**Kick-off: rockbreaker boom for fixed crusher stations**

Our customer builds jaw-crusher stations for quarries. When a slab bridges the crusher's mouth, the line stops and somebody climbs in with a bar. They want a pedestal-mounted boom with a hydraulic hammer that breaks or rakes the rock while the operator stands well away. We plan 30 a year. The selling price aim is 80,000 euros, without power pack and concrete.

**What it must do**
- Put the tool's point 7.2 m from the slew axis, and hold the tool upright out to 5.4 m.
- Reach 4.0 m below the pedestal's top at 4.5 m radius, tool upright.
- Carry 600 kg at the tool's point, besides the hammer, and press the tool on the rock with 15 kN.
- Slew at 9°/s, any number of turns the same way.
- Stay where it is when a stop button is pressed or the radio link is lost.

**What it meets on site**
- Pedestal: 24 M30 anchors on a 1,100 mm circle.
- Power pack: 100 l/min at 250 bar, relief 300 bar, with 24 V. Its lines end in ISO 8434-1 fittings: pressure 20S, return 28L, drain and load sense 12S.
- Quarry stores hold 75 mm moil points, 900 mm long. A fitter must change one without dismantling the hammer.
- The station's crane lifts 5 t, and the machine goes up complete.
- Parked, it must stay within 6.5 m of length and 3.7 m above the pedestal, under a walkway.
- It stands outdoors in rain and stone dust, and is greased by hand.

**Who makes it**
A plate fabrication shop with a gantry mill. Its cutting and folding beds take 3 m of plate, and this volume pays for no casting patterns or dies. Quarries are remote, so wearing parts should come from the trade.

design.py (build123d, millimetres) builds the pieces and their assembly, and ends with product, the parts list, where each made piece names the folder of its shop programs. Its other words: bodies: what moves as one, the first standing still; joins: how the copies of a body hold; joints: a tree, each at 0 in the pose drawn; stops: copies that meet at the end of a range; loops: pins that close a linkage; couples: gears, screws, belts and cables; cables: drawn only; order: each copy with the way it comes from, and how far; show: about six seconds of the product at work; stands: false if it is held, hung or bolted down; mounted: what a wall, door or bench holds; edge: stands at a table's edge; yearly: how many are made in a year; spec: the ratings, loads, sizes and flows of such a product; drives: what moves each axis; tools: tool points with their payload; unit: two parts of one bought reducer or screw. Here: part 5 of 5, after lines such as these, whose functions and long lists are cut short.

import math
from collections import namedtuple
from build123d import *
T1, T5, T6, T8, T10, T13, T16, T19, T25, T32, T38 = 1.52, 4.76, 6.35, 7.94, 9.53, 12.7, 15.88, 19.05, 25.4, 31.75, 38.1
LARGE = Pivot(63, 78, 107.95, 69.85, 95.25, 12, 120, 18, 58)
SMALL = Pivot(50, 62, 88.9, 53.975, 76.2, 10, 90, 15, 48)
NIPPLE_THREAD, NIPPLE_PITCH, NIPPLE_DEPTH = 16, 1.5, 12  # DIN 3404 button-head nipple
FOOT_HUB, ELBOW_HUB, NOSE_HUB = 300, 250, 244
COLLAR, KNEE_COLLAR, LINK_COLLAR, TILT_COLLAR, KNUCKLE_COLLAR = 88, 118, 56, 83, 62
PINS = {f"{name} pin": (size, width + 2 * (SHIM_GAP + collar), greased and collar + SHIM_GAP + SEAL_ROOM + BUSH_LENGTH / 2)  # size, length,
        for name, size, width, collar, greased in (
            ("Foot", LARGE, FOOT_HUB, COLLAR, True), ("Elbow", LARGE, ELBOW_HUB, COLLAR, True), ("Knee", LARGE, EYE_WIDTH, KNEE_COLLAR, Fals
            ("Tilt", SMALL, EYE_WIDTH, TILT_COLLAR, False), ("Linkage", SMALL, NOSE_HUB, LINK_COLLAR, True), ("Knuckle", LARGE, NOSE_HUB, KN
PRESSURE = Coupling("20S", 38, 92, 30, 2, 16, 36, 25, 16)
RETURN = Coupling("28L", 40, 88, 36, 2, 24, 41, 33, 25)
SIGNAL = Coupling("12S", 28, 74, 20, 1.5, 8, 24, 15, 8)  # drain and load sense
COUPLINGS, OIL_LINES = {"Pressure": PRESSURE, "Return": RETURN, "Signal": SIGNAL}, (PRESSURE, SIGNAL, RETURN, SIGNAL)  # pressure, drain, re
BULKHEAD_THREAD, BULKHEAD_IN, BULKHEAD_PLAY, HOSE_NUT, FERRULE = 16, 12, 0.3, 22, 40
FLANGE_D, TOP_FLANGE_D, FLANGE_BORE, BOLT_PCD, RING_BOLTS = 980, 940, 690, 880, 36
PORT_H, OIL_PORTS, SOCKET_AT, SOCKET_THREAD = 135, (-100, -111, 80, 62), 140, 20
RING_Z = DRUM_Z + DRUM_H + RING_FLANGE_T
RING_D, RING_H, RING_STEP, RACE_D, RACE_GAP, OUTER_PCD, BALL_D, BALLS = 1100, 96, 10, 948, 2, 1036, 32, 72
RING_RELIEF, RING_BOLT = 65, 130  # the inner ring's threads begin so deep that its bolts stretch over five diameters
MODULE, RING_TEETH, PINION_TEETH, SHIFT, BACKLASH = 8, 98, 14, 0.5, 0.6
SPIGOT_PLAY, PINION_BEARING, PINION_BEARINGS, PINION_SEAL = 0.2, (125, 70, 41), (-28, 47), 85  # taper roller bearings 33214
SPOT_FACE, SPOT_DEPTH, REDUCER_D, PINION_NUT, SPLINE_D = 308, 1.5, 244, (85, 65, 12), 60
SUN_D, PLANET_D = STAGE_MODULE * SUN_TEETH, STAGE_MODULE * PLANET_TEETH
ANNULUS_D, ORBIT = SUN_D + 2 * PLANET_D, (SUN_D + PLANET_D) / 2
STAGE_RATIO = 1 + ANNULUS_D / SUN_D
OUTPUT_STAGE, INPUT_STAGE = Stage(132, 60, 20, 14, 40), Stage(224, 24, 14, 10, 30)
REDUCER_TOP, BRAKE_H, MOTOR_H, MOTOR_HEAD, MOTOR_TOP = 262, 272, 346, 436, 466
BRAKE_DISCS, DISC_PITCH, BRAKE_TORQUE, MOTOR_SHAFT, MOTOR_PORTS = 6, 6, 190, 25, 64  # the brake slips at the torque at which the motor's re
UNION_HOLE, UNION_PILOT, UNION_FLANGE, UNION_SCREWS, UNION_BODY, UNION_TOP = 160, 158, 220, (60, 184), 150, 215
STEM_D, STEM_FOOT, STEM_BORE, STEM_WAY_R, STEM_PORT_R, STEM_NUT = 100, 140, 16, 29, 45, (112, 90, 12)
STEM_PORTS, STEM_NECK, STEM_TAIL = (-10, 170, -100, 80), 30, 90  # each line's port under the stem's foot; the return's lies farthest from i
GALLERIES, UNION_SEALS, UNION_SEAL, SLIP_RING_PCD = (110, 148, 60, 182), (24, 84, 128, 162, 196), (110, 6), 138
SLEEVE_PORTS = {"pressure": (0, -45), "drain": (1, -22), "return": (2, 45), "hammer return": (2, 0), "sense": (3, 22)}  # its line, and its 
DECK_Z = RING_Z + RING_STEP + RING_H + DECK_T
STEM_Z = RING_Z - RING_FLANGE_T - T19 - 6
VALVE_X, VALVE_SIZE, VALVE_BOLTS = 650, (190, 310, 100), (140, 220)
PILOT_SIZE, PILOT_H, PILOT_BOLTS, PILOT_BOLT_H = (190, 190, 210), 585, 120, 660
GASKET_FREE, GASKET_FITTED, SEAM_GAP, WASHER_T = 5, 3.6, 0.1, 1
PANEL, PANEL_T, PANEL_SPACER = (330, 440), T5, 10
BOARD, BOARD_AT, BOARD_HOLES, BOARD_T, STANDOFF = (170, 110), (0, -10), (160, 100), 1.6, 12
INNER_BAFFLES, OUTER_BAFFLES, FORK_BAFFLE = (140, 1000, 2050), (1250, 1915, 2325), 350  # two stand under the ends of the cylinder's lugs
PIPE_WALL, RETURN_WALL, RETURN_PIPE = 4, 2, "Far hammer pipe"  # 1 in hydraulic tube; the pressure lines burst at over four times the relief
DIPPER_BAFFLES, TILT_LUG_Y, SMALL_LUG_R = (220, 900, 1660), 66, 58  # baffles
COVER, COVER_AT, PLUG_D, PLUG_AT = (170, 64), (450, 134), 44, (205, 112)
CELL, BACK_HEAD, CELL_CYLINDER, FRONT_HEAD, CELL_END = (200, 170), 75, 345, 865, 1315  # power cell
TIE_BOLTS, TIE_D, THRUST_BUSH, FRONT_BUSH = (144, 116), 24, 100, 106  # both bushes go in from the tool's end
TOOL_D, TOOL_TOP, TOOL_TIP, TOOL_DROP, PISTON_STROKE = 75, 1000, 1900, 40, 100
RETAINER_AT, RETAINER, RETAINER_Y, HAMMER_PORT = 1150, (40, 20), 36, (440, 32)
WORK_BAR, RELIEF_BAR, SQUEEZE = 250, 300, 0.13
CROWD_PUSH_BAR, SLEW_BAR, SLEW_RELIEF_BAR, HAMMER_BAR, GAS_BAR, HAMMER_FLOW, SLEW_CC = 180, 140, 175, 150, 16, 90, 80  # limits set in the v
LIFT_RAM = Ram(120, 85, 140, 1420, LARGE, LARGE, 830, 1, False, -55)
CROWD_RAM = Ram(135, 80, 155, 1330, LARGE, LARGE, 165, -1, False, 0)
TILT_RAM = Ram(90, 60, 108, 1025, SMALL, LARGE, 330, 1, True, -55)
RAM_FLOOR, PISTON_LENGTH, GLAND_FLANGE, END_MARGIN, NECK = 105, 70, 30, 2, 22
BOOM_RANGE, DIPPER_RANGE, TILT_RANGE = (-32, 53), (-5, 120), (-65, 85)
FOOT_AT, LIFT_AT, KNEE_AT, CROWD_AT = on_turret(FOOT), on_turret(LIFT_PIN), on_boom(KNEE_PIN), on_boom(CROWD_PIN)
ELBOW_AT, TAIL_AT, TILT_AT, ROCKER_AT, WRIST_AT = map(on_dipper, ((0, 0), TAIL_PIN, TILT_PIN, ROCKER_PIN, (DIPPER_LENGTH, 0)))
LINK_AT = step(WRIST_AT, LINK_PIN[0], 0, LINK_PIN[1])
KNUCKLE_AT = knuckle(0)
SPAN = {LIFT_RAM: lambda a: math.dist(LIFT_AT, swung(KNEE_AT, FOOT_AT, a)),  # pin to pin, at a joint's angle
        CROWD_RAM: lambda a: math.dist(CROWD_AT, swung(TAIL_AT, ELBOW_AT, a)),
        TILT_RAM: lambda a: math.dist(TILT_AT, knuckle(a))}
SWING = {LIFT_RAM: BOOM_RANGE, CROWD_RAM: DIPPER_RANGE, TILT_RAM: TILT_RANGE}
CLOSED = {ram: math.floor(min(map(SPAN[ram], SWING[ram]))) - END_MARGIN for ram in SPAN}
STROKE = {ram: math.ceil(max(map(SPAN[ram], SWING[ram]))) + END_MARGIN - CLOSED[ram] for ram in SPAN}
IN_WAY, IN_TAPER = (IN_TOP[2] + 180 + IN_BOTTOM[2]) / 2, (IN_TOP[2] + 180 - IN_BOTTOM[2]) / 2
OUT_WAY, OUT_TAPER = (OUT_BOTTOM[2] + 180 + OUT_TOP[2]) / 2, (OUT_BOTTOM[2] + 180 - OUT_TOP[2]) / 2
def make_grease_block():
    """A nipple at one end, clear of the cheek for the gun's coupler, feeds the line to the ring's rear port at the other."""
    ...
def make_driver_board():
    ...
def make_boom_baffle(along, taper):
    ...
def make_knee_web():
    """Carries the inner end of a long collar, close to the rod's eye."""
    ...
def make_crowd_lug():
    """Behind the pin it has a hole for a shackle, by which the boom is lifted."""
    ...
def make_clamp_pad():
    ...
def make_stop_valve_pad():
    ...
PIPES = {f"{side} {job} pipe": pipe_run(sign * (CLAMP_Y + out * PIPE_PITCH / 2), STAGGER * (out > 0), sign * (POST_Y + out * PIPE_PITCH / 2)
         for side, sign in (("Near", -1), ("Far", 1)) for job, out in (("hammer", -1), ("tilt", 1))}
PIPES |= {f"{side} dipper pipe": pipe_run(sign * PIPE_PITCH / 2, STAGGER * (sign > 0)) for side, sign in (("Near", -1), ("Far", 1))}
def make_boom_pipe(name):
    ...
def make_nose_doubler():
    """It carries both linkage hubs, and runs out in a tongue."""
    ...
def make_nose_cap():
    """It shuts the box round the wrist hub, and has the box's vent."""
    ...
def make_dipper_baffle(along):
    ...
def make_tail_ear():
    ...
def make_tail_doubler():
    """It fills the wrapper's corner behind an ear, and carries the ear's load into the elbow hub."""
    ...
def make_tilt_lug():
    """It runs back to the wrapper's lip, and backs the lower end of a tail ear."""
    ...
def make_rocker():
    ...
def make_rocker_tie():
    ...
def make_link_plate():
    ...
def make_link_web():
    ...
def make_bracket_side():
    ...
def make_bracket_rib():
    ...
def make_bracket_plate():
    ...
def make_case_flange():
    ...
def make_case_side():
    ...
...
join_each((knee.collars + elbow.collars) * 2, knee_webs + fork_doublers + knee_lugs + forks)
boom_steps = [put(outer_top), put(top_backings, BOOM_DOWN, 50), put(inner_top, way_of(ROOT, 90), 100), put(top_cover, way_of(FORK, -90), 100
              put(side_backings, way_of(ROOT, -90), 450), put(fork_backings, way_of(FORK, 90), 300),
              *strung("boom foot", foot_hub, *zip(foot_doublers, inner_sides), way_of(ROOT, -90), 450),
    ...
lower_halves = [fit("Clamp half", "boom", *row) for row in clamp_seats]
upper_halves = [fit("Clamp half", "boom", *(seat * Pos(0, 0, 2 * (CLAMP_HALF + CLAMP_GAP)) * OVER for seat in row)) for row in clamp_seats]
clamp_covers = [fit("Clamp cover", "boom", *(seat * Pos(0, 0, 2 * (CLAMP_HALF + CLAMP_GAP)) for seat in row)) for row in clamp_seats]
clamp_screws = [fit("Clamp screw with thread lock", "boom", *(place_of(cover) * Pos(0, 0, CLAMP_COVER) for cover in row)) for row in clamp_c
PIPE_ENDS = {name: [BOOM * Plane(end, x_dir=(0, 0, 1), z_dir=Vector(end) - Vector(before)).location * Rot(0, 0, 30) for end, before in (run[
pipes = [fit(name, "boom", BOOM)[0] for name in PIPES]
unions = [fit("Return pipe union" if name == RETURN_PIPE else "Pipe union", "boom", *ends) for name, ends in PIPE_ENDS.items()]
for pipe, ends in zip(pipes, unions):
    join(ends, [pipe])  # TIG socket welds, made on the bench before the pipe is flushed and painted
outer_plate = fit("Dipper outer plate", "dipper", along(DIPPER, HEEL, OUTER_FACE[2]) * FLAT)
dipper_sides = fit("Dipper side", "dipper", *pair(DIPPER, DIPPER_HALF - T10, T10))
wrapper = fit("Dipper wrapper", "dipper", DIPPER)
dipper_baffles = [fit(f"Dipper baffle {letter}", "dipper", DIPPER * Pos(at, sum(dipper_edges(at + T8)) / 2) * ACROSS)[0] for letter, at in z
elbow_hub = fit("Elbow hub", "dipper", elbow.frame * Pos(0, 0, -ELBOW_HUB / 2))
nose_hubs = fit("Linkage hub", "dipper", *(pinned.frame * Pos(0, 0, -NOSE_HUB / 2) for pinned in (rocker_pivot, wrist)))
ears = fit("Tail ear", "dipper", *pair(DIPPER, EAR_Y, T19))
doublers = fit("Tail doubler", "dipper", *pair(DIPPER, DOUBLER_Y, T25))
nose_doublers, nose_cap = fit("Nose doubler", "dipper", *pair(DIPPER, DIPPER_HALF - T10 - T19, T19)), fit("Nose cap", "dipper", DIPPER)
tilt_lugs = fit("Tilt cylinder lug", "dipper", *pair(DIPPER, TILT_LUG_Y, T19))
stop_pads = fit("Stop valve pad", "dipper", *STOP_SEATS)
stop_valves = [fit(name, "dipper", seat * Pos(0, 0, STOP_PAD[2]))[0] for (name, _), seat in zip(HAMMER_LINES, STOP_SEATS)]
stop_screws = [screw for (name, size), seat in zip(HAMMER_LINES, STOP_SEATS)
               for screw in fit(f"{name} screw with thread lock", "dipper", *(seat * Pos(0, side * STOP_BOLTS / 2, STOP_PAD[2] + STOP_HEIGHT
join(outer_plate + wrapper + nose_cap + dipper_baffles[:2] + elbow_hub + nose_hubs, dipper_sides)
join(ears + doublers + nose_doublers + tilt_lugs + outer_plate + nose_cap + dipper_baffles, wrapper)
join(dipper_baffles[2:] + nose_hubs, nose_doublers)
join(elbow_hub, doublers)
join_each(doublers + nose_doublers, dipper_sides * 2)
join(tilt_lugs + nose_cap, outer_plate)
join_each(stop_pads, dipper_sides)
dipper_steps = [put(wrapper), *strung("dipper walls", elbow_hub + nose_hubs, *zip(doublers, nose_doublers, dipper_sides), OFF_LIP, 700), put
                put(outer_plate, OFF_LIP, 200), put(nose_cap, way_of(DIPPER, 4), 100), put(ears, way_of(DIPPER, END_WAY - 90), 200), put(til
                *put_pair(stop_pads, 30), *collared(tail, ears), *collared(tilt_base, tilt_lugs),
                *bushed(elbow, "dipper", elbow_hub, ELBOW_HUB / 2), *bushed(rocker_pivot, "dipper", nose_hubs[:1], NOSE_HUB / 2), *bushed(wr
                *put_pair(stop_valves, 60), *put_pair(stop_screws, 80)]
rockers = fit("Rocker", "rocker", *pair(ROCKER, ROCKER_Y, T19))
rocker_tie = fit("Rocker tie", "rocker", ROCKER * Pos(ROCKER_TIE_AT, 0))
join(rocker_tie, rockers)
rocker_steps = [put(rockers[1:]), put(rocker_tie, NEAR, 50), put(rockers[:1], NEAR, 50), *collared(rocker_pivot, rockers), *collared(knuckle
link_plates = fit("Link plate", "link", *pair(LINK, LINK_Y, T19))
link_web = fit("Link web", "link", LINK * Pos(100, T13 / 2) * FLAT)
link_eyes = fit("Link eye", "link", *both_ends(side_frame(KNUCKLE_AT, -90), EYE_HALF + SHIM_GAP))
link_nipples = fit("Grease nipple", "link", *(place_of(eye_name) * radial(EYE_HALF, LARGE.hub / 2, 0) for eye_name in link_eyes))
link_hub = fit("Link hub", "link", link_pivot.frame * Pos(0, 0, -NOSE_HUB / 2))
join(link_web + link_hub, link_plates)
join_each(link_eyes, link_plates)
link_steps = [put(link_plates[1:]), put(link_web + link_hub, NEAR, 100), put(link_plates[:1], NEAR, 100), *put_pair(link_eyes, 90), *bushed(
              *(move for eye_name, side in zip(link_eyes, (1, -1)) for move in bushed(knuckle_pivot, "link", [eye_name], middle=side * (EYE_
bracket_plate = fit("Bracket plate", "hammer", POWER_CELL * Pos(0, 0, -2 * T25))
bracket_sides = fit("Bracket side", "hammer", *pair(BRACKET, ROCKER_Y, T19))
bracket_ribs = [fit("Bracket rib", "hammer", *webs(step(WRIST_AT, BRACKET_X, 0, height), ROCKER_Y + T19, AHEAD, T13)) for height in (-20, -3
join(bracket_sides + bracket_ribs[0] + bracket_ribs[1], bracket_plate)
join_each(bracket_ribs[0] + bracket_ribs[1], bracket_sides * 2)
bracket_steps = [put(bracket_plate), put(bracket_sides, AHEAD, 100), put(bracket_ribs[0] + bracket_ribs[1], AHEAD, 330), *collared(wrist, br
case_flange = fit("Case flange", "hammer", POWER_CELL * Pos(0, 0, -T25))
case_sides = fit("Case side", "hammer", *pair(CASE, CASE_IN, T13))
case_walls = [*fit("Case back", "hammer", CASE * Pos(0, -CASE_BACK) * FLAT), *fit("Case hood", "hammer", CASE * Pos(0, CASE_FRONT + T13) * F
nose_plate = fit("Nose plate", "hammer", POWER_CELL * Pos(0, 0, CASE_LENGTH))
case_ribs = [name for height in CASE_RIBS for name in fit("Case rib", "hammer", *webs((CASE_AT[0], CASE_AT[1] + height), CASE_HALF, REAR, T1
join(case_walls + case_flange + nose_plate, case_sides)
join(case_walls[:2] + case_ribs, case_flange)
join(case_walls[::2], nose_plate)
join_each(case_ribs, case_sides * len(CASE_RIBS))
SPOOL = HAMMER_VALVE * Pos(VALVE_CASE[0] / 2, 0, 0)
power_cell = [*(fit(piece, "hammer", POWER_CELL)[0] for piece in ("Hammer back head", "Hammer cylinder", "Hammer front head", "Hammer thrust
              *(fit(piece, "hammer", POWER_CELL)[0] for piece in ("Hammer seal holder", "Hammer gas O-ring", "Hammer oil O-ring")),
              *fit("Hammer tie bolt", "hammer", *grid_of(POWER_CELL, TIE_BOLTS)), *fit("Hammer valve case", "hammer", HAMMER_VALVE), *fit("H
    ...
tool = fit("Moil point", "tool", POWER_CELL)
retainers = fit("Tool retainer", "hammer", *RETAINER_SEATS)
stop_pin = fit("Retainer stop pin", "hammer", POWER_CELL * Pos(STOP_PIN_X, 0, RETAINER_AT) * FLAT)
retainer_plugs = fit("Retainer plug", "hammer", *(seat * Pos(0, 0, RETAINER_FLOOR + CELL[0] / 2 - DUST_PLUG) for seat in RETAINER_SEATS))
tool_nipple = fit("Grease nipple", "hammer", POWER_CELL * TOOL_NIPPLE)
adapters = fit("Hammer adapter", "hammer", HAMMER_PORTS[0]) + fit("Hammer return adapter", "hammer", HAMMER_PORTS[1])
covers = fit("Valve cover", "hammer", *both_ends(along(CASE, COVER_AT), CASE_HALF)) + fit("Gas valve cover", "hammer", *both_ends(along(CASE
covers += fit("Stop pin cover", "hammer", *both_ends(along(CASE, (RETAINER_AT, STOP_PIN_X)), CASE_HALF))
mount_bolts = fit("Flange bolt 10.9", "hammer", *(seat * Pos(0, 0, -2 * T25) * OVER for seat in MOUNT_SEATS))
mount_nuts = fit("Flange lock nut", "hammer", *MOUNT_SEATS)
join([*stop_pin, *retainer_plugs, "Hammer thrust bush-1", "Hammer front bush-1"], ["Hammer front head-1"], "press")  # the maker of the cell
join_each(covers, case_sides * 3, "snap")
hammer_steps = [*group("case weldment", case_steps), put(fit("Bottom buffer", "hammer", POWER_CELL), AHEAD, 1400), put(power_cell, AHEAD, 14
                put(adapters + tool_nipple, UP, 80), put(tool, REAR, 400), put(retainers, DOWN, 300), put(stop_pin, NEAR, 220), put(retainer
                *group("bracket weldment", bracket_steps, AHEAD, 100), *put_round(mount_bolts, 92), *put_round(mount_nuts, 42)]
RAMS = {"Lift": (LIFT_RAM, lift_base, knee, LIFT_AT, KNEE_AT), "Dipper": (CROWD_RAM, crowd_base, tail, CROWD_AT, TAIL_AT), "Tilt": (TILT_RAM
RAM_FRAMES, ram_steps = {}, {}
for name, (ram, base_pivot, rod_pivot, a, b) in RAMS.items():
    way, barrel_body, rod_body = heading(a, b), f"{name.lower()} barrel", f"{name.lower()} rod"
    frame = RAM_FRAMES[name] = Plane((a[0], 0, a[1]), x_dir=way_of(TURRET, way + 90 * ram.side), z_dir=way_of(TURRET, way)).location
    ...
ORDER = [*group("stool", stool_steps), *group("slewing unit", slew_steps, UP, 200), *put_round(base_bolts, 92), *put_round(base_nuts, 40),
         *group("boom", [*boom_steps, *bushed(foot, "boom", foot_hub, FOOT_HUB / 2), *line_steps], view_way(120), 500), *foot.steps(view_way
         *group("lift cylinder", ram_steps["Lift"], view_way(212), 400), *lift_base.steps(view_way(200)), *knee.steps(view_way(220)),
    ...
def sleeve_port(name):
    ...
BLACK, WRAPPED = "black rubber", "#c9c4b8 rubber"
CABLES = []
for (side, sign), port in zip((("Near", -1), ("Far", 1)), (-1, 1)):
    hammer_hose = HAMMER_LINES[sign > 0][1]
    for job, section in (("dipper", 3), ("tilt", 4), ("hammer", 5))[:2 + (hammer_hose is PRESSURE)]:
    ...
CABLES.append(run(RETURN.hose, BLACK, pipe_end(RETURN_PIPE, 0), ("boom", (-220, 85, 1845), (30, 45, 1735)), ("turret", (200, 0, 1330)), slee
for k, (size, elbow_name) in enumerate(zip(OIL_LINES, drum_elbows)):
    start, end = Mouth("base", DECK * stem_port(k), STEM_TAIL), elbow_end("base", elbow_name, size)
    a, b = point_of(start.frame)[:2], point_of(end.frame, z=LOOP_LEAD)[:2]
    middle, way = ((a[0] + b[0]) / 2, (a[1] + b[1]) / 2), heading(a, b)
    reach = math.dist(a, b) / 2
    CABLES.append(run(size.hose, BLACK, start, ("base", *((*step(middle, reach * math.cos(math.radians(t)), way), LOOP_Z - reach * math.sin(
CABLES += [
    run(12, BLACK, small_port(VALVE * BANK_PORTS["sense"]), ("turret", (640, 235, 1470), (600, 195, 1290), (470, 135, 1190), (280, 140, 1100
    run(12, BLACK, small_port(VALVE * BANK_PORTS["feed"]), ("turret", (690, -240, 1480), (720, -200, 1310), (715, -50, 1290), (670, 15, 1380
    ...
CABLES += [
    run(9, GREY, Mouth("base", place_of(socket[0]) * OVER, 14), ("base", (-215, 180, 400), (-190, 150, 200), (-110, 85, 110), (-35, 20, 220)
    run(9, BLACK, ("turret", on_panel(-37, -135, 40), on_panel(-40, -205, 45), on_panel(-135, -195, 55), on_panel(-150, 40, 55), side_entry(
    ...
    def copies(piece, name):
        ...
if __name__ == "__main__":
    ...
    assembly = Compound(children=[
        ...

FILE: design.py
        *copies(make_tail_ear(), "Tail ear"),  # Tail ear
        *copies(make_stop_valve_pad(), "Stop valve pad"),  # Stop valve pad
        *copies(make_rocker(), "Rocker"),  # Rocker
        *copies(make_rocker_tie(), "Rocker tie"),  # Rocker tie
        *copies(make_link_plate(), "Link plate"),  # Link plate
        *copies(make_link_web(), "Link web"),  # Link web
        *copies(make_link_eye(), "Link eye"),  # Link eye
        *copies(make_bracket_plate(), "Bracket plate"),  # Bracket plate
        *copies(make_bracket_side(), "Bracket side"),  # Bracket side
        *copies(make_bracket_rib(), "Bracket rib"),  # Bracket rib
        *copies(make_case_flange(), "Case flange"),  # Case flange
        *copies(make_case_side(), "Case side"),  # Case side
        *copies(make_case_back(), "Case back"),  # Case back
        *copies(make_case_hood(), "Case hood"),  # Case hood
        *copies(make_case_front(), "Case front"),  # Case front
        *copies(make_nose_plate(), "Nose plate"),  # Nose plate
        *copies(make_case_rib(), "Case rib"),  # Case rib
        *copies(make_grease_block(), "Grease block"),  # Grease block
        *copies(make_knee_web(), "Knee web"),  # Knee web
        *copies(make_tail_doubler(), "Tail doubler"),  # Tail doubler
        *copies(make_nose_doubler(), "Nose doubler"),  # Nose doubler
        *copies(make_nose_cap(), "Nose cap"),  # Nose cap
        *copies(make_driver_board(), "Valve driver board"),  # Valve driver board
        *copies(make_crowd_lug(), "Dipper cylinder lug"),  # Dipper cylinder lug
        *copies(make_tilt_lug(), "Tilt cylinder lug"),  # Tilt cylinder lug
        *copies(make_clamp_pad(), "Clip pad"),  # Clip pad
        *copies(make_boom_baffle(INNER_BAFFLES[0], IN_TAPER), "Boom baffle A"),  # Boom baffle A
        *copies(make_dipper_baffle(DIPPER_BAFFLES[0]), "Dipper baffle A"),  # Dipper baffle A
        *copies(make_boom_baffle(INNER_BAFFLES[1], IN_TAPER), "Boom baffle B"),  # Boom baffle B
        *copies(make_dipper_baffle(DIPPER_BAFFLES[1]), "Dipper baffle B"),  # Dipper baffle B
        *copies(make_boom_baffle(INNER_BAFFLES[2], IN_TAPER), "Boom baffle C"),  # Boom baffle C
        *copies(make_dipper_baffle(DIPPER_BAFFLES[2]), "Dipper baffle C"),  # Dipper baffle C
        *copies(make_boom_baffle(OUTER_BAFFLES[0], OUT_TAPER), "Boom baffle F"),  # Boom baffle F
        *copies(make_boom_baffle(OUTER_BAFFLES[1], OUT_TAPER), "Boom baffle E"),  # Boom baffle E
        *copies(make_boom_baffle(OUTER_BAFFLES[2], OUT_TAPER), "Boom baffle D"),  # Boom baffle D
        *copies(make_boom_pipe("Near hammer pipe"), "Near hammer pipe"),  # Near hammer pipe
        *copies(make_boom_pipe("Near tilt pipe"), "Near tilt pipe"),  # Near tilt pipe
        *copies(make_boom_pipe("Near dipper pipe"), "Near dipper pipe"),  # Near dipper pipe
        *copies(make_boom_pipe("Far hammer pipe"), "Far hammer pipe"),  # Far hammer pipe
        *copies(make_boom_pipe("Far tilt pipe"), "Far tilt pipe"),  # Far tilt pipe
        *copies(make_boom_pipe("Far dipper pipe"), "Far dipper pipe"),  # Far dipper pipe
        *copies(make_hub(LARGE, FOOT_HUB), "Foot hub"),  # Foot hub
        *copies(make_hub(LARGE, ELBOW_HUB), "Elbow hub"),  # Elbow hub
        *copies(make_hub(SMALL, NOSE_HUB), "Linkage hub"),  # Linkage hub
        *copies(make_hub(SMALL, NOSE_HUB), "Link hub"),  # Link hub
        *copies(make_collar(LARGE, COLLAR), "Large collar"),  # Large collar
        *copies(make_collar(LARGE, COLLAR), "Turret collar"),  # Turret collar
        *copies(make_collar(LARGE, KNEE_COLLAR), "Knee collar"),  # Knee collar
        *copies(make_collar(LARGE, KNUCKLE_COLLAR), "Knuckle collar"),  # Knuckle collar
        *copies(make_collar(SMALL, TILT_COLLAR), "Tilt collar"),  # Tilt collar
        *copies(make_collar(SMALL, LINK_COLLAR), "Linkage collar"),  # Linkage collar

        *copies(make_pin(*PINS["Foot pin"]), "Foot pin"),  # Foot pin
        *copies(make_pin(*PINS["Elbow pin"]), "Elbow pin"),  # Elbow pin
        *copies(make_pin(*PINS["Knee pin"]), "Knee pin"),  # Knee pin
        *copies(make_pin(*PINS["Cylinder pin"]), "Cylinder pin"),  # Cylinder pin
        *copies(make_pin(*PINS["Tilt pin"]), "Tilt pin"),  # Tilt pin
        *copies(make_pin(*PINS["Linkage pin"]), "Linkage pin"),  # Linkage pin
        *copies(make_pin(*PINS["Knuckle pin"]), "Knuckle pin"),  # Knuckle pin
        *copies(make_bush(LARGE), "Large bush"),  # Large bush
        *copies(make_shim(LARGE), "Large shim"),  # Large shim
        *copies(make_bush(SMALL), "Small bush"),  # Small bush
        *copies(make_shim(SMALL), "Small shim"),  # Small shim
        *copies(make_dust_seal(LARGE), "Large dust seal"),  # Large dust seal
        *copies(make_bolt(LARGE.bolt, LARGE.bolt_length), "Large keeper bolt"),  # Large keeper bolt
        *copies(make_nut(LARGE.bolt, insert=True), "Large keeper nut"),  # Large keeper nut
        *copies(make_dust_seal(SMALL), "Small dust seal"),  # Small dust seal
        *copies(make_bolt(SMALL.bolt, SMALL.bolt_length), "Small keeper bolt"),  # Small keeper bolt
        *copies(make_nut(SMALL.bolt, insert=True), "Small keeper nut"),  # Small keeper nut
        *copies(make_nipple(NIPPLE_THREAD, 17), "Grease nipple"),  # Grease nipple
        *copies(make_inner_ring(), "Slewing ring inner"),  # Slewing ring inner
        *copies(make_outer_ring(), "Slewing ring outer"),  # Slewing ring outer
        *copies(make_ball_train(), "Slewing ring balls"),  # Slewing ring balls
        *copies(make_race_seal(), "Slewing ring lower seal"),  # Slewing ring lower seal
        *copies(make_bolt(20, RING_BOLT), "Outer ring bolt 10.9"),  # Outer ring bolt 10.9
        *copies(make_flange_bolt(RING_BOLT), "Inner ring bolt 10.9 with thread lock"),  # Inner ring bolt 10.9 with thread lock
        *copies(make_flange_bolt(90), "Flange bolt 10.9"),  # Flange bolt 10.9
        *copies(make_flange_nut(), "Flange lock nut"),  # Flange lock nut
        *copies(make_dowel(), "Ring dowel"),  # Ring dowel
        *copies(make_cap_screw(16, 50), "Drive screw with thread lock"),  # Drive screw with thread lock
        *copies(make_cap_screw(12, 35), "Mounting screw with thread lock"),  # Mounting screw with thread lock
        *copies(make_reducer_case(), "Slew reducer case"),  # Slew reducer case
        *copies(make_brake_case(), "Slew brake case"),  # Slew brake case
        *copies(make_brake_piston(), "Slew brake piston"),  # Slew brake piston
        *copies(make_slew_motor(), "Slew motor"),  # Slew motor
        *copies(make_pinion_bearing(), "Slew pinion bearing"),  # Slew pinion bearing
        *copies(make_shaft_seal(PINION_SEAL, PINION_BEARING[0], 10), "Slew pinion seal"),  # Slew pinion seal
        *copies(make_slew_pinion(), "Slew pinion"),  # Slew pinion
        *copies(make_input_carrier(), "Slew input carrier"),  # Slew input carrier
        *copies(make_motor_shaft(), "Slew motor shaft"),  # Slew motor shaft
        *copies(make_input_sun(), "Slew input sun"),  # Slew input sun
        *copies(make_output_carrier(), "Slew output carrier"),  # Slew output carrier
        *copies(make_pinion_nut(), "Slew pinion nut"),  # Slew pinion nut
        *copies(make_planet(OUTPUT_STAGE), "Output planet"),  # Output planet
        *copies(make_planet_pin(OUTPUT_STAGE), "Output planet pin"),  # Output planet pin
        *copies(make_planet(INPUT_STAGE), "Input planet"),  # Input planet
        *copies(make_planet_pin(INPUT_STAGE), "Input planet pin"),  # Input planet pin
        *copies(make_brake_plate(), "Slew brake plate"),  # Slew brake plate
        *copies(make_brake_disc(), "Slew brake disc"),  # Slew brake disc
        *copies(make_motor_head(), "Slew motor head"),  # Slew motor head
        *copies(make_cap_screw(10, 30), "Slew case screw"),  # Slew case screw
        *copies(make_union_stem(), "Rotary union stem"),  # Rotary union stem
        *copies(make_union_nut(), "Rotary union nut"),  # Rotary union nut
        *copies(make_union_sleeve(), "Rotary union sleeve"),  # Rotary union sleeve
        *copies(make_slip_ring(), "Slip ring"),  # Slip ring
        *copies(make_valve_bank(), "Valve bank"),  # Valve bank
        *copies(make_splitter(), "Valve splitter"),  # Valve splitter
        *copies(make_pilot_block(), "Pilot block"),  # Pilot block
        *copies(make_bulkhead(PRESSURE), "Pressure bulkhead union"),  # Pressure bulkhead union
        *copies(make_bulkhead(RETURN), "Return bulkhead union"),  # Return bulkhead union
        *copies(make_bulkhead(SIGNAL), "Signal bulkhead union"),  # Signal bulkhead union
        *copies(make_bulkhead_nut(PRESSURE), "Pressure bulkhead nut"),  # Pressure bulkhead nut
        *copies(make_bulkhead_nut(RETURN), "Return bulkhead nut"),  # Return bulkhead nut
        *copies(make_bulkhead_nut(SIGNAL), "Signal bulkhead nut"),  # Signal bulkhead nut
        *copies(make_hose_elbow(PRESSURE), "Pressure hose elbow"),  # Pressure hose elbow
        *copies(make_hose_elbow(RETURN), "Return hose elbow"),  # Return hose elbow
        *copies(make_hose_elbow(SIGNAL), "Signal hose elbow"),  # Signal hose elbow
        *copies(make_supply_socket(), "Supply socket"),  # Supply socket
        *copies(make_clamp_half(), "Clamp half"),  # Clamp half
        *copies(make_cap_screw(8, 55), "Clamp screw with thread lock"),  # Clamp screw with thread lock
        *copies(make_pipe_union(PRESSURE, PIPE_WALL), "Pipe union"),  # Pipe union
        *copies(make_pipe_union(RETURN, RETURN_WALL), "Return pipe union"),  # Return pipe union
        *copies(make_stop_valve(PRESSURE), "Stop valve"),  # Stop valve
        *copies(make_stop_valve(RETURN), "Return stop valve"),  # Return stop valve
        *copies(make_cap_screw(8, 70), "Return stop valve screw with thread lock"),  # Return stop valve screw with thread lock
        *copies(make_cap_screw(8, 60), "Stop valve screw with thread lock"),  # Stop valve screw with thread lock
        *copies(make_barrel(LIFT_RAM), "Lift cylinder barrel"),  # Lift cylinder barrel
        *copies(make_gland(LIFT_RAM), "Lift cylinder gland"),  # Lift cylinder gland
        *copies(make_rod_seal(LIFT_RAM), "Lift cylinder rod seal"),  # Lift cylinder rod seal
        *copies(make_rod(LIFT_RAM), "Lift cylinder rod"),  # Lift cylinder rod
        *copies(make_piston(LIFT_RAM), "Lift cylinder piston"),  # Lift cylinder piston
        *copies(make_piston_seal(LIFT_RAM), "Lift cylinder piston seal"),  # Lift cylinder piston seal
        *copies(make_wear_ring(LIFT_RAM), "Lift cylinder wear ring"),  # Lift cylinder wear ring
        *copies(make_barrel(CROWD_RAM), "Dipper cylinder barrel"),  # Dipper cylinder barrel
        *copies(make_gland(CROWD_RAM), "Dipper cylinder gland"),  # Dipper cylinder gland
        *copies(make_rod_seal(CROWD_RAM), "Dipper cylinder rod seal"),  # Dipper cylinder rod seal
        *copies(make_rod(CROWD_RAM), "Dipper cylinder rod"),  # Dipper cylinder rod
        *copies(make_piston(CROWD_RAM), "Dipper cylinder piston"),  # Dipper cylinder piston
        *copies(make_piston_seal(CROWD_RAM), "Dipper cylinder piston seal"),  # Dipper cylinder piston seal
        *copies(make_wear_ring(CROWD_RAM), "Dipper cylinder wear ring"),  # Dipper cylinder wear ring
        *copies(make_barrel(TILT_RAM), "Tilt cylinder barrel"),  # Tilt cylinder barrel
        *copies(make_gland(TILT_RAM), "Tilt cylinder gland"),  # Tilt cylinder gland
        *copies(make_rod_seal(TILT_RAM), "Tilt cylinder rod seal"),  # Tilt cylinder rod seal
        *copies(make_rod(TILT_RAM), "Tilt cylinder rod"),  # Tilt cylinder rod
        *copies(make_piston(TILT_RAM), "Tilt cylinder piston"),  # Tilt cylinder piston
        *copies(make_piston_seal(TILT_RAM), "Tilt cylinder piston seal"),  # Tilt cylinder piston seal
        *copies(make_wear_ring(TILT_RAM), "Tilt cylinder wear ring"),  # Tilt cylinder wear ring
        *copies(make_back_head(), "Hammer back head"),  # Hammer back head
        *copies(make_hammer_cylinder(), "Hammer cylinder"),  # Hammer cylinder
        *copies(make_front_head(), "Hammer front head"),  # Hammer front head
        *copies(make_thrust_bush(), "Hammer thrust bush"),  # Hammer thrust bush
        *copies(make_front_bush(), "Hammer front bush"),  # Hammer front bush
        *copies(make_tie_bolt(), "Hammer tie bolt"),  # Hammer tie bolt
        *copies(make_valve_case(), "Hammer valve case"),  # Hammer valve case
        *copies(make_valve_spool(), "Hammer valve spool"),  # Hammer valve spool
        *copies(make_valve_cap(), "Hammer valve cap"),  # Hammer valve cap
        *copies(make_charging_valve(), "Hammer charging valve"),  # Hammer charging valve
        *copies(make_accumulator(), "Hammer accumulator"),  # Hammer accumulator
        *copies(make_accumulator_cover(), "Hammer accumulator cover"),  # Hammer accumulator cover
        *copies(make_cap_screw(10, 30), "Hammer cover screw"),  # Hammer cover screw
        *copies(make_seal_holder(), "Hammer seal holder"),  # Hammer seal holder
        *copies(make_holder_ring(*HOLDER_RINGS[0]), "Hammer gas O-ring"),  # Hammer gas O-ring
        *copies(make_holder_ring(*HOLDER_RINGS[1]), "Hammer oil O-ring"),  # Hammer oil O-ring
        *copies(make_diaphragm(), "Hammer diaphragm"),  # Hammer diaphragm
        *copies(make_hammer_piston(), "Hammer piston"),  # Hammer piston
        *copies(make_hammer_adapter(PRESSURE), "Hammer adapter"),  # Hammer adapter
        *copies(make_hammer_adapter(RETURN), "Hammer return adapter"),  # Hammer return adapter
        *copies(make_grease_fitting(), "Grease line fitting"),  # Grease line fitting
        *copies(make_cable_clip(), "Cable clip"),  # Cable clip
        *copies(make_cap_screw(8, 16), "Clip screw with thread lock"),  # Clip screw with thread lock
        *copies(make_cap_screw(6, 10), "Cam screw with thread lock"),  # Cam screw with thread lock
        *copies(ring(14, 8.2, 0, WASHER_T), "Sealing washer"),  # Sealing washer
        *copies(make_clamp_cover(), "Clamp cover"),  # Clamp cover
        *copies(make_shaft_seal(STEM_D - 0.1, *UNION_SEAL), "Rotary union seal"),  # Rotary union seal
        *copies(make_shaft_seal(PISTON_D[0], PISTON_D[0] + 14, 10), "Hammer gas seal"),  # Hammer gas seal
        *copies(make_shaft_seal(PISTON_D[2], PISTON_D[2] + 14, 10), "Hammer oil seal"),  # Hammer oil seal
        *copies(make_cap_screw(12, 65), "Hammer valve screw"),  # Hammer valve screw
        *copies(make_tool(), "Moil point"),  # Moil point
        *copies(make_retainer(), "Tool retainer"),  # Tool retainer
        *copies(make_stop_pin(), "Retainer stop pin"),  # Retainer stop pin
        *copies(make_retainer_plug(), "Retainer plug"),  # Retainer plug
        *copies(make_top_buffer(), "Top buffer"),  # Top buffer
        *copies(make_bottom_buffer(), "Bottom buffer"),  # Bottom buffer
        *copies(blanking_cover(*COVER), "Valve cover"),  # Valve cover
        *copies(blanking_cover(PLUG_D, PLUG_D), "Gas valve cover"),  # Gas valve cover
        *copies(blanking_cover(PLUG_D, PLUG_D), "Stop pin cover"),  # Stop pin cover
        *copies(make_hinge_leaf(False), "Hinge box leaf"),  # Hinge box leaf
        *copies(make_hinge_leaf(True), "Hinge door leaf"),  # Hinge door leaf
        *copies(make_hinge_pin(), "Hinge pin"),  # Hinge pin
        *copies(make_hinge_clip(), "Hinge clip"),  # Hinge clip
        *copies(make_lock_case(), "Lock case"),  # Lock case
        *copies(make_lock_handle(), "Lock handle"),  # Lock handle
        *copies(make_back_nut(22), "Lock nut"),  # Lock nut
        *copies(make_lock_cam(), "Lock cam"),  # Lock cam
        *copies(make_door_gasket(), "Door gasket"),  # Door gasket
        *copies(make_cable_gland(), "Cable gland"),  # Cable gland
        *copies(make_elbow_gland(), "Elbow gland"),  # Elbow gland
        *copies(make_aerial(), "Aerial"),  # Aerial
        *copies(make_box_drain(), "Box drain"),  # Box drain
        *copies(make_back_nut(16), "Gland nut"),  # Gland nut
        *copies(ring(16, 8.4, 0, PANEL_SPACER), "Panel spacer"),  # Panel spacer
        *copies(make_cap_screw(8, 30), "Box screw with thread lock"),  # Box screw with thread lock
        *copies(ring(4.2, 3, 0, STANDOFF), "Board standoff"),  # Board standoff
        *copies(make_pan_screw(3, 6), "Board screw with thread lock"),  # Board screw with thread lock
        *copies(make_pan_screw(4, 8), "Panel screw with thread lock"),  # Panel screw with thread lock
        *copies(make_receiver(), "Radio receiver"),  # Radio receiver
        *copies(make_din_rail(), "DIN rail"),  # DIN rail
        *copies(rail_module(45, 100, 95), "Safety relay"),  # Safety relay
        *copies(rail_module(125, 60, 55), "Terminal strip"),  # Terminal strip
    ])

# ================================================================ the product
RED, SLATE, COAL, PALE, ZINC = "#b81f2d paint", "#6b737d paint", "#22262c paint", "#adb6bc paint", "zinc steel"
S355 = "structural steel S355"
RING_UNIT = "four-point ball slewing ring 1100 mm, internal gear module 8, 98 teeth"
DRIVE_UNIT = f"planetary slew reducer 25:1 with spring-applied brake {BRAKE_TORQUE} N m and 80 cc orbital hydraulic motor 150 N m, peak 190 N m, with brake shuttle"
UNION_UNIT = "rotary union, 4 passages, 350 bar, return DN25, with slip ring 4 x 10 A"
VALVE_UNIT = (f"load-sensing proportional valve bank, 5 sections, 100 l/min, {WORK_BAR} bar, 24 V 12 W solenoids; "
              f"limited to {SLEW_BAR} bar for the slew, {CROWD_PUSH_BAR} for the dipper's push and {HAMMER_BAR} for the hammer")
CELL_UNIT = f"hydraulic hammer power cell for a {TOOL_D} mm tool, {HAMMER_BAR} bar, 50 to {HAMMER_FLOW} l/min"
RAM_UNIT = {name: f"double-acting hydraulic cylinder {ram.bore}/{ram.rod} x {STROKE[ram]}, {RELIEF_BAR} bar, with counterbalance valves" for name, (ram, *_) in RAMS.items()}


def made(names, finish, material=S355):
    return {name: {"folder": name.lower().replace(" ", "_"), "material": material, "finish": finish} for name in names.split(", ")}


def bought(names, what, finish, material="steel C45", **more):
    return {name: {"bought": what, "finish": finish, "material": material, **more} for name in names.split(", ")}


def thread(d, pitch, start, end, male=False):
    return {"male": male, "d": d, "pitch": pitch, "from": list(start), "to": list(end)}


def tapped(places, d, pitch, depth):
    return [thread(d, pitch, point_of(at), point_of(at, z=depth)) for at in places]


def stud(d, pitch, length):
    return [thread(d, pitch, (0, 0, 0), (0, 0, -length), True)]


def nut_thread(size, seat, male=False):
    return thread(size.thread, size.pitch, point_of(seat), point_of(seat, z=BULKHEAD_THREAD), male)


def ram_threads(ram, piece):
    """The gland screws into the barrel, and the piston onto the rod."""
    mouth, tail = ram.length - GLAND_FLANGE, RAM_FLOOR - CLOSED[ram]
    spans = {"barrel": (ram.bore, mouth - 40, mouth), "gland": (ram.bore, mouth - 36, mouth), "rod": (ram.rod - 16, tail, tail + PISTON_LENGTH), "piston": (ram.rod - 16, 0, PISTON_LENGTH)}
    return [thread(d, 2, (0, 0, low), (0, 0, high), piece in ("gland", "rod")) for of, (d, low, high) in spans.items() if of == piece]


def ram_torque(ram, bar, pull=False):
    """N m at the joint where its lever is shortest, at an end of its range, in the way that lifts the load there."""
    lever = min(abs(SPAN[ram](a + 0.05) - SPAN[ram](a - 0.05)) / math.radians(0.1) for a in SWING[ram])
    return 500 * math.floor(math.pi / 4 * (ram.bore ** 2 - pull * ram.rod ** 2) * bar / 10 * lever / 1000 / 500)


def slew_torque(bar):
    """The motor gives 0.85 of its theoretical torque, and gears and ring pass 0.8 of that."""
    return round(SLEW_CC * bar / 10 / (2 * math.pi) * 0.85 * SLEW_RATIO * 0.8, -3)


def blow_force(bar):
    """Oil on the difference of the piston's two shoulders, and gas on its top."""
    return round(math.pi / 4 * ((PISTON_D[2] ** 2 - PISTON_D[0] ** 2) * bar + PISTON_D[0] ** 2 * GAS_BAR) / 10, -2)


def hinge(name, on, moves, at, axis=FAR, **more):
    return {"name": name, "type": "hinge", "on": on, "moves": moves, "at": [at[0], 0, at[1]] if len(at) == 2 else list(at), "axis": list(axis), **more}


def slide(name, on, moves, frame, low, high, **more):
    return {"name": name, "type": "slide", "on": on, "moves": moves, "at": list(point_of(frame)), "axis": list(axis_of(frame)), "range": [low, high], **more}


def loop(a, b, at):
    return {"between": [a, b], "at": [at[0], 0, at[1]], "axis": list(FAR)}


SLEW_RATIO = RING_TEETH / PINION_TEETH * STAGE_RATIO ** 2
BLOWS = HAMMER_FLOW * 1e6 / 60 / (math.pi / 4 * (PISTON_D[1] ** 2 - PISTON_D[0] ** 2) * PISTON_STROKE)  # a second
product = {
    "name": "Pedestal rockbreaker boom",
    "yearly": 30,
    "pieces": {
        **made("Sole plate, Stool drum, Stool rib, Drum flange, Base drum, Torque lug, Ring flange", "#85888c paint"),
        **made("Deck, Gear cover, Cheek, Front plate, Tie plate, Cheek gusset, Lift lug, Shelf arm, Valve shelf, Box post, Grease block", SLATE),
        **made("Control box, Box front, Box neck, Box door", PALE, "steel DC01"),
        **made("Gland plate", COAL, "mild steel S235"),
        **made("Lock keeper", PALE),
        **made("Mounting panel", ZINC, "mild steel S235"),
        **made("Valve driver board", "green plastic", "FR4"),
        **made("Boom inner bottom, Boom outer bottom, Boom inner side, Boom outer side, Boom inner top, Boom outer top, Flange backing, Side backing, Fork backing", RED),
        **made("Fork baffle, Fork plate, Fork doubler, Fork cover, Foot doubler, Foot hub", RED),
        **made("Boom baffle A, Boom baffle B, Boom baffle C, Boom baffle D, Boom baffle E, Boom baffle F, Knee lug, Knee web, Dipper cylinder lug, Lamp boss, Clamp pad, Clamp post, Large collar, Knee collar", RED),
        **made("Dipper outer plate, Dipper side, Dipper wrapper, Dipper baffle A, Dipper baffle B, Dipper baffle C, Elbow hub, Linkage hub, Tail ear, Tail doubler, Tilt cylinder lug, Tilt collar, Stop valve pad", RED),
        **made("Nose doubler, Nose cap", RED),
        **made("Case flange, Case side, Case back, Case hood, Case front, Nose plate, Case rib", "#c8242c paint"),
        **made("Rocker, Rocker tie, Link plate, Link web, Link eye, Linkage collar, Knuckle collar, Bracket plate, Bracket side, Bracket rib", COAL),
        **made(", ".join(PIPES), COAL),  # seamless precision tube E355+N to EN 10305-4
        **made(", ".join(PINS), ZINC, "alloy steel 42CrMo4"),
        **made("Large bush, Small bush", "steel", "case-hardening steel 16MnCr5"),
        **made("Large shim, Small shim", "bronze", "phosphor bronze"),
        **{name: {**made(like, finish)[like]} for name, like, finish in (("Turret collar", "Large collar", SLATE), ("Link hub", "Linkage hub", COAL), ("Clip pad", "Clamp pad", SLATE), ("Cheek boss", "Lamp boss", SLATE))},
        **{name: {"bought": size} for name, size in {
            "Outer ring bolt 10.9": f"ISO4017 M20x{RING_BOLT}", "Ring dowel": "ISO2338 16x60", "Hinge clip": "DIN6799 5",
            "Large keeper bolt": "ISO4017 M12x120", "Large keeper nut": "ISO7040 M12", "Small keeper bolt": "ISO4017 M10x90", "Small keeper nut": "ISO7040 M10",
            "Board standoff": "STANDOFF M3x12", "Cable gland": "GLAND M16"}.items()},
        **{f"{name} screw with thread lock": {"bought": size} for name, size in {
            "Drive": "ISO4762 M16x50", "Mounting": "ISO4762 M12x35", "Clamp": "ISO4762 M8x55", "Stop valve": "ISO4762 M8x60", "Return stop valve": "ISO4762 M8x70", "Box": "ISO4762 M8x30",
            "Clip": "ISO4762 M8x16", "Cam": "ISO4762 M6x10", "Panel": "ISO7045 M4x8", "Board": "ISO7045 M3x6"}.items()},
        **{name: {"bought": f"hexagon flange bolt EN 1665 M20 x {length}, class 10.9", "finish": ZINC, "material": "alloy steel 42CrMo4", "threads": [thread(20, 2.5, (0, 0, 52 - length), (0, 0, -length), True)]}
           for name, length in (("Inner ring bolt 10.9 with thread lock", RING_BOLT), ("Flange bolt 10.9", 90))},
        **bought("Flange lock nut", "all-metal prevailing torque flange nut ISO 7044 M20, class 10", ZINC, threads=tapped([Pos()], 20, 2.5, 22)),
        **bought("Slewing ring inner", RING_UNIT, "steel", "alloy steel 42CrMo4", threads=tapped(circle_of(Pos(0, 0, RING_RELIEF), BOLT_PCD, RING_BOLTS), 20, 2.5, RING_H - RING_RELIEF)),
        **bought("Slewing ring outer", RING_UNIT, "#85888c paint", "alloy steel 42CrMo4", threads=tapped([radial(RACE_Z, RING_D / 2, a) * OVER for a in RING_PORTS], NIPPLE_THREAD, NIPPLE_PITCH, NIPPLE_DEPTH)),
        **bought("Slewing ring balls", RING_UNIT, "steel", "bearing steel 100Cr6"),
        **bought("Slewing ring lower seal", RING_UNIT, BLACK, "rubber NBR"),
        **{f"Slew {piece}": {"bought": DRIVE_UNIT, "finish": COAL, "material": "ductile iron", "threads": tapped([at * OVER for at in joint_screws(k)], 10, 1.5, JOINT_THREAD)}
           for k, piece in enumerate(("reducer case", "brake case", "motor"))},
        **bought("Slew motor head", DRIVE_UNIT, COAL, "ductile iron"),
        **bought("Slew case screw", DRIVE_UNIT, ZINC, "alloy steel 42CrMo4", threads=stud(10, 1.5, 30)),
        **bought("Slew pinion", DRIVE_UNIT, "steel", "case-hardening steel 16MnCr5",
                 threads=[thread(PINION_NUT[1], 2, *((0, 0, PINION_BEARINGS[1] + PINION_BEARING[2] + z) for z in (-1, PINION_NUT[2] + 1)), True)]),
        **bought("Slew pinion nut", DRIVE_UNIT, "steel", threads=tapped([Pos()], PINION_NUT[1], 2, PINION_NUT[2])),
        **bought("Slew output carrier, Slew input carrier, Slew input sun, Slew motor shaft, Output planet, Output planet pin, Input planet, Input planet pin, Slew brake piston, Slew brake plate, Slew pinion bearing",
                 DRIVE_UNIT, "steel", "case-hardening steel 16MnCr5"),
        **bought("Slew brake disc", DRIVE_UNIT, "bronze", "sintered bronze"),
        **bought("Slew pinion seal", DRIVE_UNIT, BLACK, "rubber NBR"),
        **bought("Rotary union stem", UNION_UNIT, "steel", threads=[*tapped([Pos(0, 0, STEM_Z - DECK_Z)], STEM_BORE, 1.5, 15), thread(STEM_NUT[1], 2, (0, 0, UNION_TOP), (0, 0, UNION_TOP + STEM_NUT[2] + 1), True)]),
        **bought("Rotary union nut", UNION_UNIT, "steel", threads=tapped([Pos(0, 0, UNION_TOP)], STEM_NUT[1], 2, STEM_NUT[2])),
        **bought("Rotary union sleeve", UNION_UNIT, COAL, threads=tapped(circle_of(Pos(0, 0, UNION_TOP) * OVER, SLIP_RING_PCD, 4), 4, 0.7, 10)
                 + [nut_thread(OIL_LINES[SLEEVE_PORTS[name][0]], sleeve_seat(name), True) for name in SLEEVE_ELBOWS]),
        **bought("Rotary union seal", UNION_UNIT, BLACK, "rubber NBR"),
        **bought("Slip ring", UNION_UNIT, "aluminium", "aluminium 6061-T6"),
        **bought("Valve bank", VALVE_UNIT, "#3a3e44 paint", "ductile iron", threads=tapped(grid_of(Pos(), VALVE_BOLTS), 12, 1.75, 26)),
        **bought("Valve splitter", "M12 splitter box for 5 valve leads, 24 V 2 A each, IP67, with plugs", "#e6c619 plastic", "PA6-GF30", grams=250),
        **bought("Pilot block", "pilot supply block with filter, accumulator, reducing valve and dump valve 24 V 6 W", "#3a3e44 paint",
                 threads=tapped([Pos(0, side * PILOT_BOLTS / 2, PILOT_BOLT_H - PILOT_H) * ACROSS for side in (-1, 1)], 12, 1.75, 26)),
        **{f"{name} cylinder {piece}": {"bought": RAM_UNIT[name], "finish": finish, "material": material, "threads": ram_threads(RAMS[name][0], piece)} for name in RAMS for piece, finish, material in (
            ("barrel", COAL, S355), ("gland", COAL, "ductile iron"), ("rod", "chrome", "steel C45"), ("piston", "steel", "ductile iron"),
            ("rod seal", BLACK, "rubber NBR"), ("piston seal", BLACK, "rubber NBR"), ("wear ring", "#8a5a2b plastic", "phenolic laminate"))},
        **{f"Hammer {piece}": {"bought": CELL_UNIT, "finish": "blackened steel", "material": "alloy steel 42CrMo4", "threads": threads} for piece, threads in (
            ("back head", tapped([GAS_VALVE * OVER], NIPPLE_THREAD, NIPPLE_PITCH, NIPPLE_DEPTH)), ("charging valve", stud(NIPPLE_THREAD, NIPPLE_PITCH, 10)),
            ("accumulator", stud(27, 2, 16) + tapped(circle_of(Pos(0, 0, DIAPHRAGM_AT) * OVER, *COVER_SCREWS, 0), 10, 1.5, JOINT_THREAD)), ("accumulator cover", []), ("cover screw", stud(10, 1.5, 30)),
            ("valve screw", stud(12, 1.75, 65)), ("valve cap", stud(CAP_THREAD, 2, CAP_LENGTH)),
            ("cylinder", tapped([Pos(CELL[0] / 2, 0, ACCUMULATOR_AT) * ACROSS * OVER], 27, 2, 20) + tapped(grid_of(Pos(CELL[0] / 2, 0, HAMMER_PORT[0]) * VALVE_SEAT * OVER, VALVE_SCREWS), 12, 1.75, 24)),
            ("front head", tapped(grid_of(Pos(0, 0, TIE_END - TIE_THREAD), TIE_BOLTS), TIE_D, 2, TIE_THREAD + 5) + tapped([TOOL_NIPPLE * OVER], NIPPLE_THREAD, NIPPLE_PITCH, NIPPLE_DEPTH)),
            ("tie bolt", [thread(TIE_D, 2, (0, 0, TIE_END - TIE_THREAD - 20), (0, 0, TIE_END), True)]))},
        **bought("Hammer valve case", CELL_UNIT, "blackened steel", "alloy steel 42CrMo4", threads=tapped([Pos(VALVE_CASE[0], side * HAMMER_PORT[1], 0) * ACROSS * OVER for side in (-1, 1)], 27, 2, 20)
                 + tapped([Pos(VALVE_CASE[0] / 2, 0, SPOOL_BORE[2])], CAP_THREAD, 2, CAP_LENGTH)),
        **bought("Hammer piston, Hammer seal holder, Hammer valve spool, Hammer thrust bush, Hammer front bush", CELL_UNIT, "steel", "case-hardening steel 16MnCr5"),
        **bought("Hammer diaphragm, Hammer gas seal, Hammer oil seal, Hammer gas O-ring, Hammer oil O-ring", CELL_UNIT, BLACK, "rubber NBR"),
        **bought("Moil point", "hardened moil point 75 x 900", "#7d7468 steel", "alloy steel 42CrMo4"),
        **bought("Tool retainer", "hardened tool retainer 40 x 20 x 150", "steel", "alloy steel 42CrMo4"),
        **bought("Retainer stop pin", "coiled spring pin ISO 8748 16 x 160", "blackened steel", "spring steel"),
        **bought("Retainer plug", "retainer plug 40 x 20", BLACK, "rubber NBR"),
        **bought("Top buffer", "rubber top buffer for the power cell", BLACK, "rubber NBR"),
        **bought("Bottom buffer", "polyurethane bottom buffer for the power cell", "#c98a2b plastic", "TPU"),
        **bought("Valve cover", "oblong rubber blanking plug 170 x 64", "#3c3c44 rubber", "rubber NBR"),
        **bought("Gas valve cover, Stop pin cover", "rubber blanking plug 44", BLACK, "rubber NBR"),
        **bought("Hammer adapter", "hose adapter M27x2 to DN16", ZINC, threads=stud(27, 2, 16)),
        **bought("Hammer return adapter", "hose adapter M27x2 to DN25", ZINC, threads=stud(27, 2, 16)),
        **bought("Stop valve", "high-pressure ball valve DN16, 350 bar", ZINC),
        **bought("Return stop valve", "high-pressure ball valve DN25, 315 bar", ZINC),
        **bought("Pipe union", "socket-weld O-ring face seal connector SAE J1453, 1 in tube to size 12 and hose DN16, 420 bar", "steel", S355),
        **bought("Return pipe union", "socket-weld O-ring face seal connector SAE J1453, 1 in tube to size 16 and hose DN25, 420 bar", "steel", S355),
        **{f"{name} bulkhead union": {"bought": f"weld-in bulkhead union ISO 8434-1 {size.series}, M{size.thread}x{size.pitch}, {160 if size is RETURN else 400} bar", "finish": "#85888c paint", "material": S355,
                                      "threads": [nut_thread(size, seat, True) for seat in (OVER, Pos(0, 0, size.length - 2 * BULKHEAD_THREAD))]} for name, size in COUPLINGS.items()},
        **{f"{name} bulkhead nut": {"bought": f"union nut ISO 8434-1 {size.series}, M{size.thread}x{size.pitch}", "finish": ZINC, "material": "steel C45", "threads": [nut_thread(size, Pos())]} for name, size in COUPLINGS.items()},
        **{f"{name} hose elbow": {"bought": f"90 degree hose end ISO 12151-2, {size.series} swivel nut M{size.thread}x{size.pitch} to DN{size.dn}", "finish": ZINC, "material": "steel C45", "threads": [nut_thread(size, Pos())]}
           for name, size in COUPLINGS.items()},
        **bought("Clamp half", "twin pipe clamp half DIN 3015-3 group 3D, 1 in", "black plastic", "PA6"),
        **bought("Clamp cover", "cover plate DIN 3015-3 group 3D", ZINC, "mild steel S235"),
        **bought("Cable clip", "rubber-lined P-clip DIN 3016, 20 mm", ZINC, "mild steel S235"),
        **bought("Sealing washer", "aluminium sealing washer DIN 7603 A 8 x 14 x 1", "aluminium", "aluminium 1050-H14"),
        **bought("Grease line fitting", "hose fitting M16x1.5 to DN6", ZINC, threads=stud(NIPPLE_THREAD, NIPPLE_PITCH, 10)),
        **bought("Large dust seal", "pin dust seal 63 x 78 x 6", BLACK, "rubber NBR"),
        **bought("Small dust seal", "pin dust seal 50 x 62 x 6", BLACK, "rubber NBR"),
        **bought("Grease nipple", "button-head grease nipple DIN 3404 M16x1.5", "brass", "brass C360", threads=stud(NIPPLE_THREAD, NIPPLE_PITCH, 7)),
        **bought("Supply socket", "keyed panel socket M20x1.5, 4 poles, 24 V 10 A, IP67", ZINC, "zinc", threads=stud(SOCKET_THREAD, 1.5, 14)),
        **bought("Aerial", "stub aerial 433 MHz, M16x1.5", "black plastic", "ASA", threads=stud(16, 1.5, 8)),
        **bought("Elbow gland", "elbow cable gland M16x1.5, IP68", "chrome", "brass C360", threads=stud(16, 1.5, 8)),
        **bought("Gland nut", "back nut M16x1.5", "black plastic", "PA6", threads=[thread(16, 1.5, (0, 0, 0), (0, 0, 4))]),
        **bought("Lock case", "quarter-turn cabinet lock with handle", "chrome", "zinc", threads=stud(22, 1.5, LOCK_DEEP)),
        **bought("Lock handle", "quarter-turn cabinet lock with handle", "chrome", "zinc", threads=tapped([Pos(0, 0, 0.1 - LOCK_DEEP - CAM_T)], 6, 1, 13)),
        **bought("Lock nut", "back nut M22x1.5", ZINC, threads=[thread(22, 1.5, (0, 0, 0), (0, 0, 4))]),
        **bought("Lock cam", "lock cam 58 mm for a square of 8", ZINC),
        **bought("Hinge box leaf, Hinge door leaf", "weld-on hinge 50 mm with a loose pin", PALE, "mild steel S235"),
        **bought("Hinge pin", "weld-on hinge 50 mm with a loose pin", ZINC),
        **bought("Box drain", "breather drain plug M16x1.5, IP66", "black plastic", "PA6", threads=stud(16, 1.5, T5)),
        **bought("Door gasket", "clip-on edge seal with an NBR sponge bulb", BLACK, "foam"),
        **bought("Panel spacer", "spacer sleeve 16 x 8.4 x 10", ZINC),
        **bought("Radio receiver", "radio remote control receiver 24 V 3 W with CAN and two stop contacts", "#e0a21a plastic", "PA6-GF30", grams=600),
        **bought("DIN rail", "top-hat rail TH 35 x 7.5", ZINC, "galvanised steel DX51D"),
        **bought("Safety relay", "two-channel safety relay 24 V 2 W, contacts 6 A, clip-on", "#e6c619 plastic", "PA6 V0", grams=220),
        **bought("Terminal strip", "clip-on terminal strip, 24 x 2.5 mm2, with fuses", "grey plastic", "PA6 V0", grams=300)},

    "bodies": BODIES,
    "joins": JOINS,
    "joints": [
        hinge("slew", "base", "turret", (0, RING_Z + RACE_Z), UP),
        # the cylinders' stroke ends are the stops; parked, the tool lies before the stool and the lift cylinder, so the arm unfolds before boom or tilt run right through
        hinge("boom", "turret", "boom", FOOT_AT, range=BOOM_RANGE, after={"dipper": 110}),
        hinge("dipper", "boom", "dipper", ELBOW_AT, range=DIPPER_RANGE),
        hinge("tilt", "dipper", "hammer", WRIST_AT, range=TILT_RANGE, after={"boom": 30, "dipper": 90}),
        hinge("rocker", "dipper", "rocker", ROCKER_AT),
        hinge("link", "rocker", "link", KNUCKLE_AT),
        *(hinge(f"{name.lower()} barrel", on, f"{name.lower()} barrel", RAMS[name][3]) for name, on in zip(RAMS, ("turret", "boom", "dipper"))),
        *(slide(f"{name.lower()} rod", f"{name.lower()} barrel", f"{name.lower()} rod", RAM_FRAMES[name] * Pos(0, 0, ram.length), CLOSED[ram] - SPAN[ram](0), CLOSED[ram] + STROKE[ram] - SPAN[ram](0))
          for name, (ram, *_) in RAMS.items()),
        # off the rock, the gas pushes piston and tool down by the tool's drop
        slide("blow", "hammer", "striker", POWER_CELL * Pos(0, 0, PISTON_COLLAR[0]), -PISTON_STROKE, TOOL_DROP, after={"tool": TOOL_DROP}),
        # oil shifts the spool, and the rock pushes the tool in
        slide("spool", "hammer", "spool", SPOOL, -SPOOL_STROKE, 0, holds_by="load"),
        # the door's hinges have no stop, and it can swing on past its range
        hinge("door", "turret", "door", point_of(HINGES[0]), DOWN, range=[0, 180], after={"lock": 90}, holds_by="hand"),
        hinge("lock", "door", "lock", point_of(LOCK), range=[0, 90], holds_by=lock),  # the lock's own O-ring brakes its handle
        slide("tool", "hammer", "tool", POWER_CELL * Pos(0, 0, CELL_END), 0, TOOL_DROP, holds_by="load"),
        *(hinge(body, "turret", body, point_of(DRIVE, z=level), UP) for body, level in (("pinion", 0), ("input carrier", OUTPUT_STAGE.level), ("motor shaft", BRAKE_H))),
        *(hinge(body, stage, body, point_of(at), UP) for body, stage, at in PLANET_SEATS)],
    "loops": [loop("lift rod", "boom", KNEE_AT), loop("dipper rod", "dipper", TAIL_AT), loop("link", "hammer", LINK_AT), loop("tilt rod", "rocker", KNUCKLE_AT)],
    "stops": [{"joint": "blow", "at": -PISTON_STROKE, "between": ["Hammer piston-1", "Hammer seal holder-1"]}, {"joint": "blow", "at": TOOL_DROP, "between": ["Hammer piston-1", "Hammer cylinder-1"]},
              {"joint": "tool", "at": 0, "between": ["Moil point-1", "Hammer thrust bush-1"]}, {"joint": "tool", "at": TOOL_DROP, "between": ["Moil point-1", "Tool retainer-1"]}],
    "couples": [{"follows": "pinion", "drive": "slew", "ratio": -RING_TEETH / PINION_TEETH, "between": ["Slew pinion-1", "Slewing ring inner-1"]},
                {"follows": "input carrier", "drive": "pinion", "ratio": STAGE_RATIO, "between": ["Slew input carrier-1", "Slew pinion-1"], "unit": True},
                {"follows": "motor shaft", "drive": "input carrier", "ratio": STAGE_RATIO, "between": ["Slew input sun-1", "Slew input carrier-1"], "unit": True},
                *({"follows": body, "drive": stage, "ratio": -ANNULUS_D / PLANET_D, "between": [planet, "Slew reducer case-1"], "unit": True} for (body, stage, _), planet in zip(PLANET_SEATS, planets))],
    "drives": [{"joint": "slew", "by": ["Slew motor-1", "Slew motor shaft-1"], "rated": slew_torque(SLEW_BAR), "peak": slew_torque(SLEW_RELIEF_BAR), "speed": 9, "brake": True},
               # a cylinder has no brake: its counterbalance valves hold it
               *({"joint": joint, "by": [f"{name} cylinder barrel-1", f"{name} cylinder rod-1"], "rated": ram_torque(RAMS[name][0], WORK_BAR, pull), "peak": ram_torque(RAMS[name][0], RELIEF_BAR, pull), "speed": speed, "brake": True}
                 for joint, name, pull, speed in (("boom", "Lift", False, 5), ("dipper", "Dipper", True, 7), ("tilt", "Tilt", False, 13))),
               # the controller only turns the hammer's oil on; the spool reverses the piston
               {"joint": "blow", "by": ["Hammer cylinder-1", "Hammer piston-1"], "rated": blow_force(HAMMER_BAR), "peak": blow_force(HAMMER_BAR), "speed": round(2 * PISTON_STROKE * BLOWS, -1)}],
    "tools": [{"on": "Moil point-1", "at": list(point_of(POWER_CELL, z=TOOL_TIP)), "payload_kg": 600}],
    "cables": CABLES,
    "order": ORDER,
    "show": [{"move": {"boom": 30, "dipper": 45, "tilt": 20}, "seconds": 1.5}, {"move": {"slew": 35, "dipper": 95, "tilt": 32}, "seconds": 1.3}, {"move": {"slew": -15, "boom": 14, "dipper": 80, "tilt": -4}, "seconds": 1.5},
             *({"move": {"blow": at, "spool": spool}, "seconds": seconds} for _ in range(4) for at, spool, seconds in ((-PISTON_STROKE, -SPOOL_STROKE, 0.15), (0, 0, 0.05))), {"move": {"slew": 0, "boom": 25, "dipper": 60}, "seconds": 1}],
    "stands": False,
    "mounted": sole,  # by 24 anchors, which belong to the concrete
    "edge": [-1, 0, 1850],  # the floor is the top of the concrete pedestal
    "spec": {"grams": 4300000,
             "use": "outdoor", "volts": 24,
             "loads": [{"on": "Moil point-1", "newtons": 15000, "way": list(AHEAD), "at": list(point_of(POWER_CELL, z=TOOL_TIP))}],  # the feed force on the tool
             "flows": [*({"of": "oil", "bar": WORK_BAR, "in": list(point_of(DECK * stem_port(SLEEVE_PORTS[name][0]), z=STEM_TAIL - 5)), "out": list(point_of(sleeve_port(name).frame, z=-5)), "bore": bore}
                         for name, bore in (("pressure", 14), ("hammer return", 20))),
                       {"of": "oil", "bar": WORK_BAR, "in": list(point_of(PIPE_ENDS["Near dipper pipe"][0], z=60)), "out": list(point_of(PIPE_ENDS["Near dipper pipe"][1], z=60)), "bore": 15}]},
}
